**Kick-off: socket organizer tray for tool chest drawers**

Mechanics who buy our socket sets keep them loose in a drawer, lose time finding sizes, and carry a handful to the job. We want a tray that keeps twenty 1/2 in drive sockets in order and lets half of them travel. It sells beside the sets as a cheap accessory, so cost matters a great deal. Plan for 50,000 trays a year. Processes and suppliers are open.

**The sockets**
- Drive squares to ISO 1174-1, 12.5 mm: 12.76 to 13.03 mm across flats and 16 mm deep. All four walls have a round recess, 6 mm across, at least 0.8 mm deep, centred 8 mm from the mouth.
- Outside diameters from 22 to 36 mm, averaging 30 mm over any ten. Length up to 40 mm.
- Up to 0.3 kg each, 3 kg for all twenty.

**What the user must be able to do**
- Stand a socket in its place loose, or lock it there for carrying, with one hand and no tool. A locked socket must stay on against a 25 N pull, even when oily.
- Space the sockets to suit the set, in steps of 2 mm or finer. The spacing must hold when the loaded tray stands on end.
- Take ten sockets to the job as one row and leave the other ten behind. Freeing a row takes one finger, no more than 10 N and no tool.
- Lift the full tray by its ends, and turn it over without losing a row. Allow three times a row's weight, 45 N, in any direction.

**Limits**
- The drawer space is 420 mm long and 105 mm wide, and 65 mm high, standing sockets included.
- Empty mass no more than 300 g.
- Workshops may be damp and unheated, and hands and sockets are oily.

---

**Where twenty sockets go**

Twenty sockets averaging 30 mm make a single row of 600 mm, and the drawer gives 420. Three rows of 36 mm sockets need 108 mm, and it gives 105. So it is two rows of ten, which also suits taking half to the job. I set the rows 40.6 mm apart, which leaves 4.6 mm between two of the largest sockets.

Ten fixed posts at a 37 mm pitch would fit in the length, but nobody could respace them. Each socket therefore gets its own clip with an upright post, and the clips slide on a rail. A smooth rail with friction alone is tempting. With oil, at a friction of 0.1, holding a 3 N socket on end takes a steady 15 N squeeze, and plastic relaxes under that. I put upright ridges along the rail's edges instead, 1.27 mm apart and 0.4 mm deep. A round tooth in each clip leg rests unstressed in a valley and must rise 0.25 mm to pass a crest, or 0.18 once the nylon has swelled 0.6 % in room air.

The rail is 330 mm long. Ribs at its ends let the outer clips stand 311 mm apart. The worst row has its two smallest sockets at the ends and needs 300 − 22 = 278 mm, plus up to 11 mm for rounding nine gaps up to whole ridges. It fits.

**A lock that forgives the square**

The squares vary by 0.27 mm. A plain post that squeezes the smallest by 0.1 mm rattles in the largest. A steel ball and spring would work, but that is a million of each a year to buy and fit, on a cheap product. I use the recesses the sockets already have, and let the post supply the spring.

The post is 12.5 mm across flats, so it enters the smallest square with 0.26 mm to spare as moulded, and about 0.18 conditioned. Every second corner of its octagon is rounded off, so that the socket can turn. The other four corners, 13.7 mm across, stop it. Two arms are cut free in opposite sides, each with a bump. When the socket goes on, the bumps point into the corners of its square and touch nothing hard. A clockwise turn presses the arms in, then the bumps drop into the recesses.

The bumps span 13.9 mm, so they enter the recesses by (13.9 − 13.03)/2 = 0.43 mm in the largest square and 0.57 mm in the smallest. Beside each bump is a corner, 13.8 mm across the pair, that gives the click. It bends the arm by up to (13.8 − 12.76)/2 = 0.52 mm. The arm is 1.8 mm thick and about 6 mm long from its root to that corner, so the strain is 1.5 × 1.8 × 0.52/6² = 4 % if the root is rigid. The wall behind it bends too, so the true figure is lower. ABS would whiten at that. Conditioned nylon takes it for the moment of turning, and the arm then returns close to rest. The clip is PA6.

Under the post a 1.7 mm arched saddle carries two hooked legs that snap over the rail's upper flange. A pull on the socket bows the saddle up and turns the hooks inward, so they tighten.

**Getting one row out**

A rail that snaps in and pulls out has to hold 45 N, so it takes more than 45 N to remove. The memo allows 10. The rail must lock in one direction and be freed in another.

It is laid in the tray and slid 6 mm. That takes its lower flange under an end catch and a pair of centre lips, and a keyhole near its far end under the head of a peg. The worst load is sideways, with the tray on its long edge: 45 N at the middle of 40 mm sockets, 34 mm above the rail's underside, lifts one edge of the 24.6 mm flange with 45 × 34/24.6 = 62 N. If one centre lip took it all, 1.7 mm from its root, it would see 105 N·mm, about 13 MPa. Ramps draw the rail down as it slides.

A step then springs up behind the rail's end. It sits on a tongue cut free in the floor beside the rail, 9 mm wide and 2.9 mm thick, with a button on it. Pressing the button 2.8 mm, 39.8 mm from the root, takes 3 × 2300 × 18.3 × 2.8/39.8³ = 5.6 N at most, since the floor at the root gives as well. The button's tail then lands on the floor, so the tongue can't be overbent.

The rail pushes along the tongue, but to one side of it. At worst it bears on the step's inner end, 12 mm from the tongue's centreline. Then 45 × 12/39 gives 14 MPa, the direct push adds 2, and the small height offset 3. That is 19 MPa, against about 40 for ABS.

**Weight and the choice of plastics**

A folded steel pan of this size has about 44,400 mm² of sheet. At 0.8 mm that is 279 g before anything stands in it. The tray is moulded ABS with 2 mm walls. Loaded and lifted by its ends, it carries 32 × 378/8 = 1,500 N·mm, about 7 MPa at the rim of its 14 mm wall. The handles are flat tabs, 75 mm wide and 2.2 mm thick, that stand out 9 mm. At three times the load each carries 48 N, and 48 × 9/60 is 7 MPa.

The rails are ABS too. Solid bars would weigh about 94 g each. Two flanges on a 1.8 mm web come to about 49 g, and they sink far less in the mould.

**What the moulds ask**

At this volume all three pieces are injection moulded.

- **Tray:** the halves open square to the floor. Each lip and peg head has a window through the floor below it, so steel can reach its underside. Only the gaps under the button tails need a slide, through the end wall. Guides and buttons are cored from below.
- **Rail:** extrusion would suit the section, but not the ridges or the keyhole. The mould opens across the rail, which frees grooves and ridges, and a slide forms the keyhole. The crown on top serves as draft.
- **Clip:** a million a year, so no slides. The mould opens along the rail's axis, and each half forms the hollow behind one arm.

Nothing is bought in.

**Assembly**

The clips are conditioned first, because dry nylon is stiffer and smaller. Ten are snapped on a rail from above. The rail is laid over its peg against the backstop and slid until the latch clicks, then the second follows. There are no screws and no glue.

**Against the memo**

- Drawer space: met, 378 × 93 mm over the handles, in 420 × 105.
- Clear height: met. A socket stands 16 mm up, so a 40 mm one reaches 56 mm, and about 57 when pulled up in its lock, of 65.
- Twenty sockets, 22 to 36 mm: met, in two rows that each need at most 289 of 311 mm.
- Spacing steps: met, 1.27 mm against 2.
- Spacing held on end: to be tested. I estimate about 10 N to move a conditioned clip, against 3 N.
- One-handed lock: to be tested. I estimate 0.1 N·m to turn a socket into it.
- 25 N pull when oily: to be tested with a gauge socket. I estimate 28 N in the largest square with the shallowest recess, which is a thin margin. If it falls short, the bumps must stand out further.
- Row freed by one finger: met, under 6 N of the 10 allowed, with a small socket next to the button. Sliding the 16 N row takes 8 N even at a friction of 0.5. With a 36 mm one there, reach is to be tested.
- 45 N on a row: met by calculation at the latch, 19 MPa of about 40, and at the lips, 13. Not shown for the rail's 1.8 mm web, whose bending beside the lips is to be worked out.
- Lifting by the ends: met by calculation, 7 MPa of about 40 in walls and handles.
- Damp, cold and oil: to be tested. Nylon swells in damp and stiffens in the cold, and some oils crack ABS under stress. Each 1 % of swelling costs the teeth 0.12 mm of grip and the post 0.13 mm of play, so both must be sized for a damp clip.
- Mass: about 250 g by estimate, to be weighed.
- Cost: not costed. Moulds and pieces need quotes before release.

Some weak spots remain open:

- A knock of about 100 N along a rail would bend the latch for good. The tongue must be wider, or the buyer asked what knocks to allow for.
- A clip should begin to yield at about 1 N·m against its stop, and a strong hand on a large socket can exceed that. Its post and saddle need strengthening.
- The full turn between stops runs from about 48 degrees in the smallest square to 54 in the largest.
- Sockets with recesses in only two walls must go on the right way round. A quarter turn off, they keep the arms bent.
- Evenly spaced, an end clip can go only 2.2 mm further out.
- A 36 mm socket at the far end overhangs the button's inner corner by about 2 mm, so small sockets belong there. If a finger can't reach it, the button must move outward.
- The latch step is only 1.0 to 1.4 mm thick, so its filling must be simulated before the mould is cut.

design.py (build123d, millimetres) builds the pieces and their assembly, and ends with product, the parts list, where each made piece names the folder of its shop programs. Its other words: bodies: what moves as one, the first standing still; joins: how the copies of a body hold; joints: a tree, each at 0 in the pose drawn; stops: copies that meet at the end of a range; order: each copy with the way it comes from, and how far; show: about six seconds of the product at work; limbs: a latch, tab or flap that bends as part of its piece; carries: the load of its use; yearly: how many are made in a year; spec: the ratings, loads, sizes and flows of such a product.

FILE: design.py
"""Twist-lock organizer for twenty 1/2 in drive sockets: a tray, two removable rails and twenty sliding clips."""
from math import cos, radians, sin, tan

from build123d import *


DRAFT, SHUT_DRAFT = 1, 3  # the second where steel shuts on steel
PLAY = 0.25  # between moulded faces that slide
SLOT = 1.1  # by which the floor's openings stand clear of latches, lips and pegs
RAMP_L, RAMP_H = 2.5, 1.8  # the lead-ins that draw a rail down against its latch

# Rail; in every piece, x runs along the rails toward the buttons
RAIL_L, RAIL_W, RAIL_H = 330, 23.7, 12  # without the nose and the ridges
CROWN, RAIL_EDGE_R = 1.1, 0.8
NOSE, NOSE_R, NOSE_WALL, TOE = 2, 2.5, 1, 1.5  # the nose bulges, and slopes out to a toe
GROOVE_Z0, GROOVE_Z1, GROOVE_R, WAIST = 2.5, 8.6, 1, 19
WEB, WEB_R, KEY_WALL = 1.8, 0.5, 2
RIDGES, RIDGE_PITCH, RIDGE_DEPTH, RIDGE_W = 253, 1.27, 0.4, 24.6  # the width is over the crests
KEY_X, KEY_W, KEY_R = 140.5, 13, 2.5  # the keyhole: where its wide end starts, the width of the well above, the corners
FLARE, FLARE_L = 1.8, 3.5  # each side of its slot's mouth
STROKE = 6  # from locked to free
STOP_X, STOP_L, STOP_H, STOP_DROP = 163, 1.5, 2.8, 0.5  # a rib under each end of the upper flange keeps the clips on

# Clip, as moulded (nylon swells 0.6% in room air); its z = 0 is the underside of the rail's upper flange
CLIPS, CLIP_PITCH = 10, 27 * RIDGE_PITCH
CLIP_L, CLIP_W = 13, 28
SADDLE_Z, SADDLE_T, ARCH, SADDLE_R = 5.4, 1.7, 1.5, 0.6  # pressed hard, the saddle lands on the rail's crown
LEG_Z, LEG_R = -2.2, 0.9
SHOULDER_Y, SHOULDER_Z, SHOULDER_R = 10.5, 2.65, 0.5  # bears on the flange's edge
HOOK_Y, HOOK_LAND, HOOK_MOUTH, LEG_PLAY = 11.6, 0.3, 12.8, 0.15  # the hooks snap on anywhere along a rail
TOOTH_R, TOOTH_Z = 0.9, 0.6  # a round tooth low in each leg, where the leg gives most
TOOTH_GRIP = 0.25  # each leg spreads by this to pass a ridge, under a push of 10 N (conditioned) to 35 N (dry)
POST_AF, POST_H = 12.5, 16  # enters the ISO 1174-1 12.5 (1/2 in) drive square: 12.76 to 13.03 across flats, 16 deep
RECESS_Z = 8  # that square's ball recesses, 6 across, lie this deep
DOME_R, TOP_R, FOOT_R = 28, 0.3, 0.7
LOCK_TURN = 42  # clockwise, from loose to locked; the square's play adds 4 to 12
CAM_SPAN, CAM_ANGLE = 13.8, 20  # the square's flats ride 0.4 to 0.5 over a corner of each arm, half way through the turn
CAM_HEEL = (-2.7, -6.1)  # where the arm's raised face fades into the post
BUMP_SPAN, BUMP_R, BUMP_DROP = 13.9, 4, 1.5  # the bumps' lower edges bear on the flanks of recesses 0.8 deep or more, and hold over 25 N
ARM_TIP, ARM_H = 3.3, 8.2
ARM_ROOT = -3.6  # the slots run just past the stop corner, which eases the root
HOLLOW_H, HOLLOW_R = 12.8, 0.6
ARM_T, KNEE_X, KNEE_R = 1.8, -2.1, 2.5  # the arm runs on into the post's wall, which bends with it
HOLLOW_END, POST_WEB = -4.5, 2.6

# Tray
PAN_L, PAN_W, PAN_H, PAN_R = 360, 93, 14, 6
WALL, PAN_DRAFT, RIM_R, BASE_R, FLOOR_R = 2, 2, 0.6, 2.5, 0.8
TRAY_L, HANDLE_W, HANDLE_T, HANDLE_R = 378, 75, 2.2, 1
RAIL_X, RAIL_PITCH = -3, 40.6
GUIDE_L, GUIDE_W, GUIDE_Z, GUIDE_R, GUIDE_DRAFT = 37, 9.6, 11.5, 2.5, 4
CATCH_X, CATCH_Z, CATCH_T, EDGE_R = -165, 6.8, 2, 0.4
CATCH_Y, LIP_L = 10.8, 10
CENTRE_L, CENTRE_Z, CENTRE_Y, CENTRE_LEAD = 8, 7.5, 14, 1  # a lip on each guide
RIB_X, RIB_T, RIB_Z = 13, 1.6, 5  # and two ribs that centre the rail
PEG_D, PEG_Z, PEG_R = 10, 8, 1.5
PEG_NECK = 3
TONGUE_ROOT, TONGUE_FOOT, TONGUE_Y, TONGUE_W, TONGUE_T, ROOT_R = 130, 12, 13, 9, 2.9, 1.5  # the latch's spring
PRESS = 4  # degrees that the latch gives, until the button's tail lands on the floor
PAWL_Z = 3.7  # a step before the bar, which stands behind the rail's lower flange
BAR_T = 2  # a bar runs from the button across behind the rail
BAR_JOINT, BAR_END = -5.5, 6  # beyond a slot it stands on the floor, as the rail's backstop
BUTTON_X, BUTTON_Y, BUTTON_L, BUTTON_W, BUTTON_Z = 163.5, 12.3, 12.5, 5.4, 9.5
BUTTON_WALL = 1.6
GATE_X, SPRUE_D, STUB_H, DIMPLE_D, DIMPLE_H = 28.5, 5, 0.5, 14, 0.6  # the sprue's stub lies in a dimple

SLOPE, SHUT_SLOPE = tan(radians(DRAFT)), tan(radians(SHUT_DRAFT))
SIDE_Y = RIDGE_W / 2 + PLAY  # what stands beside a rail begins here
LEDGE_Z = WALL + GROOVE_Z0 + PLAY  # what holds a rail down begins here
KEY_L = PLAY + STROKE + PEG_D
PEG_X = RAIL_X + KEY_X + KEY_L - PEG_D / 2
PAWL_X = RAIL_X + RAIL_L / 2 + 2 * PLAY
BAR_X = RAIL_X + RAIL_L / 2 + STROKE
TONGUE_Z = (PAWL_X - TONGUE_ROOT) * tan(radians(PRESS))  # its underside: in line with the rail's push, the tongue stays up
PRESS_PLANE = Plane.XY.shift_origin((TONGUE_ROOT, 0, 0)).rotated((0, -PRESS, 0))  # pressed, this comes down to z = 0
LANES = [(0, RAIL_PITCH / 2), (0, -RAIL_PITCH / 2)]
CLIP_XS = [RAIL_X + (k - (CLIPS - 1) / 2) * CLIP_PITCH for k in range(CLIPS)]
CORNER, AHEAD, ASIDE = (Align.MIN, Align.MIN), (Align.MIN, Align.CENTER), (Align.MAX, Align.CENTER)
HANGING = (Align.CENTER, Align.CENTER, Align.MAX)


def grooves():
    """A groove along each side of the rail, cored to the web but for the nose and the keyhole's boss."""
    height = GROOVE_Z1 - GROOVE_Z0
    side = Plane.XZ.offset(SIDE_Y).shift_origin((0, -SIDE_Y, GROOVE_Z0 + height / 2))
    with BuildPart() as groove:
        with BuildSketch(side):
            Rectangle(TRAY_L, height)
        extrude(amount=WAIST / 2 - SIDE_Y, taper=DRAFT)
        fillet(groove.faces().sort_by(Axis.Y)[-1].edges().filter_by(Axis.X), GROOVE_R)
        with BuildSketch(side):
            for x0, x1 in ((NOSE_WALL - RAIL_L / 2, KEY_X - KEY_WALL), (KEY_X + KEY_L + KEY_WALL, PAN_L / 2)):
                with Locations((x0, 0)):
                    Rectangle(x1 - x0, height, align=AHEAD)
        extrude(amount=WEB / 2 - SIDE_Y, taper=DRAFT)
        fillet(groove.edges().filter_by(Axis.X).group_by(Axis.Y)[-1], WEB_R)
        mirror(about=Plane.XZ)
    return groove.part


def keyhole():
    """A well for the peg's head; under it a wide opening that runs on as a slot for the neck, with a flared and ramped mouth."""
    ledge, wide = Plane.XY.offset(GROOVE_Z0).shift_origin((KEY_X, 0, GROOVE_Z0)), PEG_D + 2 * PLAY
    with BuildPart() as hole:
        with BuildSketch(ledge):
            RectangleRounded(KEY_L, wide, KEY_R, align=AHEAD)
        extrude(amount=-GROOVE_Z0, taper=DRAFT)
        with BuildSketch(Plane.XZ), Locations((KEY_X + wide, 0)):  # the ledge that goes under the head
            Polygon((0, 0), (KEY_L, 0), (KEY_L, GROOVE_Z0), (RAMP_L, GROOVE_Z0), (0, GROOVE_Z0 - RAMP_H), align=None)
        extrude(amount=KEY_W, both=True, mode=Mode.SUBTRACT)
        with BuildSketch(ledge):
            end, half = KEY_L + GROOVE_Z0 * SLOPE, PEG_NECK / 2 + PLAY
            Polygon((PEG_D, 0), (end, 0), (end, half), (PEG_D + FLARE_L, half), (PEG_D, half + FLARE), align=None)
            mirror(about=Plane.XZ)
        extrude(amount=-GROOVE_Z0, taper=DRAFT)
        with BuildSketch(ledge):
            RectangleRounded(KEY_L + PLAY, KEY_W, KEY_R, align=AHEAD)
        extrude(amount=2 * RAIL_H, taper=-DRAFT)
    return hole.part


def make_rail():
    edge, toe = RAIL_W / 2, -RAIL_L / 2 - NOSE - TOE
    eave, heel = RAIL_H - CROWN, SIDE_Y * SLOPE
    with BuildPart() as rail:
        with BuildSketch() as plan:
            with BuildLine():
                nose = ThreePointArc((toe + NOSE, edge), (toe, 0), (toe + NOSE, -edge))
                Polyline(nose @ 1, (RAIL_L, -edge), (RAIL_L, edge), nose @ 0)
            make_face()
            fillet(plan.vertices().group_by(Axis.X)[0], NOSE_R)
        extrude(amount=2 * RAIL_H, dir=(TOE, 0, RAIL_H))
        with BuildSketch(Plane.YZ):  # crown above, draft below
            with BuildLine():
                crown = ThreePointArc((-SIDE_Y, eave), (0, RAIL_H), (SIDE_Y, eave))
                Polyline(crown @ 1, (SIDE_Y, heel), (0, 0), (-SIDE_Y, heel), crown @ 0)
            make_face()
        extrude(amount=RAIL_L, both=True, mode=Mode.INTERSECT)
        for way in (1, -1):  # the end that the latch bears on
            split(bisect_by=Plane((RAIL_L / 2, 0, 0), z_dir=(-1, way * SLOPE, 0)))
        fillet(rail.faces().sort_by(Axis.Z)[-1].edges(), RAIL_EDGE_R)
        with BuildSketch(Plane.XY.offset(2 * heel)):  # ridges on both flanges
            zigzag = [(k * RIDGE_PITCH / 2, RIDGE_W / 2 - RIDGE_DEPTH * (k % 2)) for k in range(RIDGES, -RIDGES - 1, -1)]
            Polygon(*zigzag, (zigzag[-1][0], WAIST / 2), (zigzag[0][0], WAIST / 2), align=None)
            mirror(about=Plane.XZ)
        extrude(amount=eave - 2 * heel)
        add(grooves(), mode=Mode.SUBTRACT)
        add(keyhole(), mode=Mode.SUBTRACT)
        for side in (Plane.XZ, Plane.XZ.reverse()):
            with BuildSketch(side.shift_origin((0, 0, GROOVE_Z1 - STOP_DROP))), GridLocations(2 * STOP_X + STOP_L, 0, 2, 1):
                Rectangle(STOP_L, STOP_H)  # the clips' end stops
            extrude(amount=SIDE_Y, taper=DRAFT / 2)
            with BuildSketch(side.offset(SIDE_Y)), Locations((-RAIL_X - STROKE, 0)):
                Rectangle(CENTRE_L + 2 * SLOT, GROOVE_Z1)  # a notch that clears the centre lip at the end of the stroke
            extrude(amount=CATCH_Y - PLAY - SIDE_Y, taper=SHUT_DRAFT, mode=Mode.SUBTRACT)
    return rail.part


def post():
    """An octagon with every second corner rounded off: a socket turns over those, and stops at the others."""
    r, half_stop = POST_AF / 2, (90 - LOCK_TURN) / 2
    with BuildPart() as blank:
        with BuildSketch(Plane.XY.offset(SADDLE_Z - SADDLE_T / 2)):
            with BuildLine():
                for start in range(-DRAFT, 270, 90):
                    arc = CenterArc((0, 0), r, start, LOCK_TURN)
                    stop = (arc @ 1).rotate(Axis.Z, half_stop) / cos(radians(half_stop))
                    Polyline(arc @ 1, stop, (arc @ 0).rotate(Axis.Z, 90))
            make_face()
        extrude(amount=POST_H + SADDLE_T)
        with Locations((0, 0, SADDLE_Z + POST_H - DOME_R)):
            Sphere(DOME_R, rotation=(0, 90, 0), mode=Mode.INTERSECT)
        fillet(blank.faces().sort_by(Axis.Z)[-1].edges(), TOP_R)
    return blank.part


def cam():
    """The face of one cam arm: a corner that the socket clicks over, and the bump for its recess."""
    r, z, corner = POST_AF / 2, SADDLE_Z + RECESS_Z, CAM_SPAN / 2
    x, y = corner * sin(radians(CAM_ANGLE)), -corner * cos(radians(CAM_ANGLE))
    with BuildPart() as face:
        with BuildSketch(Plane.XY.offset(z - (ARM_H + HOLLOW_H) / 4)) as plan:
            Polygon((x, y), (x + x, y + x), (0, 0), CAM_HEEL, (0, y - x * SLOPE), align=None)
            fillet(plan.vertices().sort_by_distance((x, y, 0))[0], TOP_R)
        extrude(amount=HOLLOW_H)
        with Locations((0, 0, z + ARM_H / 2)):  # bevelled at the top, so a socket goes on at any angle
            Cone(r + ARM_H + HOLLOW_H, r, ARM_H + HOLLOW_H, rotation=(0, 0, 90), align=HANGING, mode=Mode.INTERSECT)
    with BuildPart() as bump, Locations((0, BUMP_R - BUMP_SPAN / 2, z)):
        Sphere(BUMP_R, rotation=(0, 0, 90))
        Cylinder(BUMP_R, BUMP_R, rotation=(0, 0, 90), align=HANGING)
        split(bisect_by=Plane.XY.offset(z - BUMP_DROP))
        split(bisect_by=Plane.XZ.offset(r - ARM_T / 4))
    return face.part + bump.part


def hollow():
    """The room behind one cam arm, which also frees its top, bottom and tip; it opens toward +x."""
    r, z, slot = POST_AF / 2, SADDLE_Z + RECESS_Z, (HOLLOW_H - ARM_H) / 2
    back = ARM_T - r
    with BuildPart() as arm:  # with the wall that it grows from
        with BuildSketch() as plan:
            Polygon((KNEE_X, back), (-r, back + r + KNEE_X), (-r, -POST_AF), (ARM_TIP, -POST_AF),
                    (ARM_TIP, back - (ARM_TIP - KNEE_X) * SLOPE), align=None)
            fillet(plan.vertices().sort_by_distance((KNEE_X, back, 0))[0], KNEE_R)
        extrude(amount=2 * z)
        with BuildSketch(Plane.XZ):  # round-ended slots
            for way in (1, -1):
                with Locations((ARM_ROOT, z + way * (ARM_H + slot) / 2)):
                    SlotOverall(POST_AF, slot, rotation=-way * DRAFT, align=AHEAD)
        extrude(amount=POST_AF, mode=Mode.SUBTRACT)
    with BuildPart() as room:
        with BuildSketch(Plane.YZ.offset(CLIP_L / 2)), Locations((-POST_WEB / 2, z)):
            RectangleRounded(r, HOLLOW_H, HOLLOW_R, align=ASIDE)
        extrude(amount=HOLLOW_END - CLIP_L / 2, taper=DRAFT)
        add(arm.part, mode=Mode.SUBTRACT)
    return room.part


def make_clip():
    out, leg, under = CLIP_W / 2, RIDGE_W / 2 + LEG_PLAY, SADDLE_Z - SADDLE_T
    wing, land = under - ARCH * (SHOULDER_Y / out) ** 2, -PLAY - HOOK_LAND
    with BuildPart() as clip:
        with BuildSketch(Plane.YZ) as section:  # the saddle is the spring for the hooked legs
            with BuildLine():
                top = ThreePointArc((-out, SADDLE_Z - ARCH), (0, SADDLE_Z), (out, SADDLE_Z - ARCH))
                vault = ThreePointArc((-SHOULDER_Y, wing), (0, under), (SHOULDER_Y, wing))
                shoulder = FilletPolyline((SHOULDER_Y, SHOULDER_Z), (leg, SHOULDER_Z), (leg, -PLAY), radius=SHOULDER_R)
                hook = Polyline((leg, -PLAY), (HOOK_Y, -PLAY), (HOOK_Y, land), (HOOK_MOUTH, LEG_Z), (out, LEG_Z), top @ 1)
                mirror([Line(vault @ 1, (SHOULDER_Y, SHOULDER_Z)), shoulder, hook], about=Plane.YZ)
            make_face()
            for level, radius in ((0, LEG_R), (-1, SADDLE_R)):  # heels and eaves
                fillet(section.vertices().filter_by(lambda v: abs(v.X) > out - PLAY).group_by(Axis.Y)[level], radius)
        extrude(amount=CLIP_L, taper=DRAFT / 2)
        mirror(about=Plane.YZ)
        add(post())
        fillet(clip.edges(Select.NEW), FOOT_R)
        Box(CLIP_L, 2 * CLIP_W, 4 * POST_H, mode=Mode.INTERSECT)
        with PolarLocations(0, 2):
            add(cam())
            add(hollow(), mode=Mode.SUBTRACT)
        with BuildSketch(Plane.XY.offset(TOOTH_Z)), GridLocations(0, RIDGE_W + 2 * (TOOTH_R - TOOTH_GRIP), 1, 2):
            Circle(TOOTH_R)
        extrude(amount=land + HOOK_LAND / 2 - TOOTH_Z)
    return clip.part


def pan():
    """The tray's outside, with its two handles."""
    with BuildPart() as blank:
        with BuildSketch(Plane.XY.offset(PAN_H)):
            RectangleRounded(PAN_L, PAN_W, PAN_R)
        extrude(amount=-PAN_H, taper=PAN_DRAFT)
        fillet(blank.faces().sort_by(Axis.Z)[0].edges(), BASE_R)
        with BuildSketch(Plane.XY.offset(PAN_H)):
            RectangleRounded(TRAY_L, HANDLE_W, HANDLE_R)
        extrude(amount=-HANDLE_T, taper=PAN_DRAFT)
        fillet(blank.faces().sort_by(Axis.Z)[-1].edges(), RIM_R)
    return blank.part


def lane():
    """What holds one rail: end catch, centre lips, peg and backstop, before they are undercut."""
    with BuildPart() as holds:
        with BuildSketch(Plane.XY.offset(WALL)), Locations(((WALL - PAN_L) / 2, CATCH_Y)):  # end catch
            Rectangle(CATCH_X + (PAN_L - WALL) / 2, SIDE_Y + CATCH_T - CATCH_Y, align=CORNER)
        extrude(amount=CATCH_Z - WALL, taper=DRAFT)
        fillet(holds.edges().group_by(Axis.Z)[-1], EDGE_R)
        for x, length, y, z in ((0, CENTRE_L, CATCH_Y, CENTRE_Z), (-RIB_X, RIB_T, SIDE_Y, RIB_Z), (RIB_X, RIB_T, SIDE_Y, RIB_Z)):
            with BuildSketch(Plane.XY.offset(WALL)), Locations((x - length / 2, y)):  # centre lip and ribs
                Rectangle(length, (RAIL_PITCH - GUIDE_W + WALL) / 2 - y, align=CORNER)
            extrude(amount=z - WALL, taper=DRAFT)
            chamfer(holds.edges().sort_by_distance((x, y, z))[0], CENTRE_LEAD)
        mirror(about=Plane.XZ)
        with BuildSketch(Plane.XY.offset(WALL)), Locations((PEG_X, 0)):  # peg
            Circle(PEG_D / 2)
        extrude(amount=PEG_Z - WALL, taper=DRAFT)
        fillet(holds.edges(Select.LAST).group_by(Axis.Z)[-1], PEG_R)
        with BuildSketch(Plane.XY.offset(WALL)), Locations((BAR_X, BAR_JOINT + SLOT)):  # backstop
            RectangleRounded(BAR_T, BAR_END - BAR_JOINT - SLOT, RIM_R, align=CORNER)
        extrude(amount=BUTTON_Z - WALL, taper=DRAFT)
        fillet(holds.edges().group_by(Axis.Z)[-1], EDGE_R)
    return holds.part


def latch():
    """A tongue beside the rail carries the button, whose bar runs behind the rail's end. A step before the bar
    locks the rail; pressed, it sinks under the rail, which then slides back as far as the bar."""
    floor, top, end = Plane.XY.offset(WALL), TONGUE_Z + TONGUE_T, BAR_X + BAR_T
    with BuildPart() as tongue:
        with BuildSketch(floor), Locations((TONGUE_ROOT - TONGUE_FOOT, -TONGUE_Y - TONGUE_W)):
            Rectangle(end - TONGUE_ROOT + TONGUE_FOOT, TONGUE_W, align=CORNER)
        extrude(amount=top - WALL, taper=DRAFT)
        split(bisect_by=Plane((TONGUE_ROOT - ROOT_R, 0, top), z_dir=(top - WALL - EDGE_R, 0, ROOT_R - TONGUE_FOOT)))  # its foot
        with BuildSketch(floor), Locations((PAWL_X, -TONGUE_Y - SLOT)):  # step
            Rectangle(end - PAWL_X, TONGUE_Y + SLOT + BAR_JOINT, align=CORNER)
        extrude(amount=PAWL_Z - WALL, taper=DRAFT)
        fillet(tongue.edges().sort_by_distance((PAWL_X, -TONGUE_Y, TONGUE_Z))[0], FLOOR_R)
    with BuildPart() as head:  # button and bar
        for x, length, width in ((BUTTON_X, BUTTON_L, BUTTON_W), (BAR_X, BAR_T, BUTTON_W + BUTTON_Y + BAR_JOINT)):
            with BuildSketch(floor), Locations((x, -BUTTON_Y - BUTTON_W)):
                RectangleRounded(length, width, RIM_R, align=CORNER)
            extrude(amount=BUTTON_Z - WALL, taper=DRAFT)
        fillet(head.edges().group_by(Axis.Z)[-1], EDGE_R)
    return tongue.part + head.part


def window(x0, x1, y0, y1):
    """The room under a lip, open through the floor; its roof rises toward +x as a lead-in."""
    grow, top = LEDGE_Z * SHUT_SLOPE, LEDGE_Z + RAMP_H
    with BuildPart() as room:
        with BuildSketch(), Locations((x0 - grow, y0 - grow)):
            Rectangle(x1 - x0 + 2 * grow, y1 - y0 + 2 * grow, align=CORNER)
        extrude(amount=top, taper=SHUT_DRAFT)
        with BuildSketch(Plane.XZ):
            Polygon((x0 - SLOT, LEDGE_Z), (x1 - RAMP_L, LEDGE_Z), (x1, top), (x0 - SLOT, top), align=None)
        extrude(amount=-SIDE_Y - GUIDE_W, mode=Mode.SUBTRACT)
    return room.part


def undersides():
    # windows under the lips, pegs and latches, and hollows under the guides and buttons
    reach = (PEG_D + SLOT) / 2
    with BuildPart() as one_lane:
        add(window(CATCH_X - LIP_L, CATCH_X + SLOT, CATCH_Y - SLOT, RAIL_W / 2 + PLAY))
        add(window(-(CENTRE_L + SLOT) / 2, CENTRE_L / 2 + SLOT, CATCH_Y - SLOT, CENTRE_Y))
        add(window(PEG_X - reach, PEG_X + PEG_D / 2 + SLOT, PEG_NECK / 2, reach))
        mirror(about=Plane.XZ)
    with BuildPart() as under_latch:
        for x, y in ((TONGUE_ROOT - ROOT_R, -TONGUE_Y), (PAWL_X, BAR_JOINT)):
            with BuildSketch(), Locations((x - SLOT, -TONGUE_Y - TONGUE_W - SLOT)):
                Rectangle(BAR_X + BAR_T - x + 2 * SLOT, TONGUE_Y + TONGUE_W + y + 2 * SLOT, align=CORNER)
            extrude(amount=2 * TONGUE_Z, taper=SHUT_DRAFT)
        with BuildSketch(Plane.XZ) as side:
            end, rise = PAN_L / 2, (PAN_L / 2 - TONGUE_ROOT) * tan(radians(PRESS))
            Polygon((TONGUE_ROOT - ROOT_R - PLAY, 0), (end, 0), (end, rise), (PAWL_X, TONGUE_Z), (TONGUE_ROOT - ROOT_R, TONGUE_Z), align=None)
            fillet(side.vertices().sort_by(Axis.X)[1], ROOT_R)
        extrude(amount=PAN_W / 2, both=True, mode=Mode.INTERSECT)
        with BuildSketch(), Locations((BUTTON_X + BUTTON_WALL, -BUTTON_Y - BUTTON_W / 2)):
            Rectangle(BAR_X + BAR_T - BUTTON_X - 2 * BUTTON_WALL, BUTTON_W - 2 * BUTTON_WALL, align=AHEAD)
        extrude(amount=BUTTON_Z - BUTTON_WALL, taper=DRAFT)
    with BuildPart() as cores:
        with BuildSketch(), GridLocations(0, RAIL_PITCH, 1, 3):
            RectangleRounded(GUIDE_L - 2 * WALL, GUIDE_W - 2 * WALL, GUIDE_R - WALL / 2)
        extrude(amount=GUIDE_Z - WALL, taper=DRAFT)
        fillet(cores.edges().group_by(Axis.Z)[-1], GUIDE_R - WALL)
        with Locations(*LANES):
            add([one_lane.part, under_latch.part])
        with Locations((GATE_X, 0, DIMPLE_H)):
            Cone(DIMPLE_D / 2, DIMPLE_D / 2 - WALL, DIMPLE_H, align=HANGING)
            Cylinder(SPRUE_D / 2, STUB_H, align=HANGING, mode=Mode.SUBTRACT)
    return cores.part

def tail_gaps():
    # the room between each button's tail and the floor that stops it, open through the end wall
    length = TRAY_L / 2 - BAR_X - BAR_T
    with BuildPart() as gap:
        with BuildSketch(Plane.YZ.offset(TRAY_L / 2)), Locations((-BUTTON_Y - BUTTON_W / 2, WALL - length * SLOPE)):
            Rectangle(BUTTON_W + SLOT, BUTTON_Z, align=(Align.CENTER, Align.MIN))
        extrude(amount=-length, taper=DRAFT)
        split(bisect_by=PRESS_PLANE.offset(WALL), keep=Keep.BOTTOM)
    return Part([Location(place) * gap.part for place in LANES])


def make_tray():
    with BuildPart() as guides:  # they lead the rails in; the outer two run into the walls
        with BuildSketch(Plane.XY.offset(WALL)):
            RectangleRounded(GUIDE_L, GUIDE_W, GUIDE_R + WALL / 2)
            with GridLocations(0, 2 * RAIL_PITCH + GUIDE_W, 1, 2):
                RectangleRounded(GUIDE_L, 2 * GUIDE_W, GUIDE_R + WALL / 2)
        extrude(amount=GUIDE_Z - WALL, taper=GUIDE_DRAFT)
        fillet(guides.edges().group_by(Axis.Z)[-1], GUIDE_R)
    with BuildPart() as room:
        with BuildSketch(Plane.XY.offset(PAN_H)):
            RectangleRounded(PAN_L - 2 * WALL, PAN_W - 2 * WALL, PAN_R - WALL)
        extrude(amount=WALL - PAN_H, taper=PAN_DRAFT)
        fillet(room.faces().sort_by(Axis.Z)[0].edges(), FLOOR_R)
        add(guides.part, mode=Mode.SUBTRACT)
    with BuildPart() as tray:
        add(pan())
        add(room.part, mode=Mode.SUBTRACT)
        fillet(tray.faces().sort_by(Axis.Z)[-1].inner_wires()[0].edges(), RIM_R)
        with Locations(*LANES):
            add([lane(), latch()])
        add([undersides(), tail_gaps()], mode=Mode.SUBTRACT)
    return tray.part


if __name__ == "__main__":
    tray, rail, clip = make_tray(), make_rail(), make_clip()
    lie = Rot(0, 0, 90)  # the buttons are at the far end, +y
    assembly = Compound(children=[
        lie * tray,  # Tray-1
        *[lie * Location((RAIL_X, y, WALL)) * rail for _, y in LANES],  # Rail
        *[lie * Location((x, y, WALL + GROOVE_Z1)) * clip for _, y in LANES for x in CLIP_XS],  # Clip
    ])

ALONG, CLIP_GAP = [0, 1, 0], CLIP_PITCH - CLIP_L
END_GAP = STOP_X - (CLIPS - 1) / 2 * CLIP_PITCH - CLIP_L / 2
bodies, limbs, joints, stops, joins, order = {"tray": ["Tray-1"]}, [], [], [], [], [{"put": ["Tray-1"]}]
for n, (_, y) in enumerate(LANES, 1):
    limbs.append({"name": f"button {n}", "of": "Tray-1", "range": [0, PRESS],
                  "at": [TONGUE_Y + TONGUE_W / 2 - y, TONGUE_ROOT, TONGUE_Z + TONGUE_T / 2], "axis": [-1, 0, 0],
                  "box": [[TONGUE_ROOT, y - TONGUE_Y - TONGUE_W - PLAY, WALL + PLAY / 2], [BUTTON_X + BUTTON_L + PLAY, y + BAR_JOINT + PLAY, PAN_H]]})
    bodies[f"rail {n}"] = [f"Rail-{n}"]
    joints.append({"name": f"rail {n}", "type": "slide", "on": "tray", "moves": f"rail {n}", "at": [-y, RAIL_X, WALL], "axis": ALONG,
                   "range": [0, STROKE], "after": {f"button {n}": PRESS}, "lifts_off": True, "holds_by": ["Tray-1", f"Rail-{n}"]})
    stops += [{"joint": f"rail {n}", "at": at, "between": [f"Rail-{n}", "Tray-1"]} for at in (0, STROKE)]  # keyhole on peg; end on bar
    stops.append({"joint": f"button {n}", "at": PRESS, "between": [f"button {n}", "Tray-1"]})
    steps = [{"put": [f"Rail-{n}"]}]
    for k, x in enumerate(CLIP_XS):
        m = (n - 1) * CLIPS + k + 1
        back = (-CLIP_GAP, f"Clip-{m - 1}") if k else (-END_GAP, f"Rail-{n}")
        ahead = (CLIP_GAP, f"Clip-{m + 1}") if k < CLIPS - 1 else (END_GAP, f"Rail-{n}")
        bodies[f"clip {m}"] = [f"Clip-{m}"]
        joints.append({"name": f"clip {m}", "type": "slide", "on": f"rail {n}", "moves": f"clip {m}", "at": [-y, x, WALL + GROOVE_Z1],
                       "axis": ALONG, "range": [back[0], ahead[0]], "holds_by": [f"Clip-{m}", f"Rail-{n}"]})
        stops += [{"joint": f"clip {m}", "at": at, "between": [f"Clip-{m}", other]} for at, other in (back, ahead)]
        joins.append([f"Clip-{m}", f"Rail-{n}", "snap"])
        steps.append({"put": [f"Clip-{m}"], "from": [0, 0, 1], "travel": RAIL_H})
    order += [{"group": f"row {n}", "steps": steps}, {"put": [f"@row {n}"], "path": [[0, STROKE - PLAY, 0], [0, 0, PAN_H]]}]

product = {
    "name": "Two-rail socket organizer tray",
    "yearly": 50000,
    "pieces": {
        "Tray": {"folder": "tray", "material": "ABS", "finish": "black plastic"},
        "Rail": {"folder": "rail", "material": "ABS", "finish": "#a4a4a4 plastic"},
        "Clip": {"folder": "clip", "material": "PA6", "finish": "black plastic"},
    },
    "bodies": bodies, "limbs": limbs, "joints": joints, "stops": stops, "joins": joins, "order": order,
    "carries": [{"on": [f"Clip-{m}" for m in range(1, 2 * CLIPS + 1)], "newtons": 30}],  # a full set of sockets
    "spec": {
        "size": [TRAY_L, PAN_W, WALL + GROOVE_Z1 + SADDLE_Z + POST_H],
        "loads": [{"on": "Clip-15", "newtons": 25, "way": [0, 0, 1]},  # a pull on a locked socket
                  {"joint": "rail 2", "newtons": 45}],  # three times a loaded rail's weight, on its latch
    },
    "show": [
        {"move": {f"clip {m}": -15 * RIDGE_PITCH for m in (3, 4, 5, 12, 13, 14)}, "seconds": 1},
        {"move": {f"clip {m}": 15 * RIDGE_PITCH for m in (3, 4, 5, 6, 12, 13, 14, 15, 16, 17)}, "seconds": 1.5},
        {"move": {f"clip {m}": 0 for m in (3, 4, 5, 6, 12, 13, 14, 15, 16, 17)}, "seconds": 1},
        {"move": {"button 2": PRESS}, "seconds": 0.5},
        {"move": {"rail 2": STROKE}, "seconds": 1},
        {"move": {"rail 2": 0}, "seconds": 1},
        {"move": {"button 2": 0}, "seconds": 0.3},
    ],
}
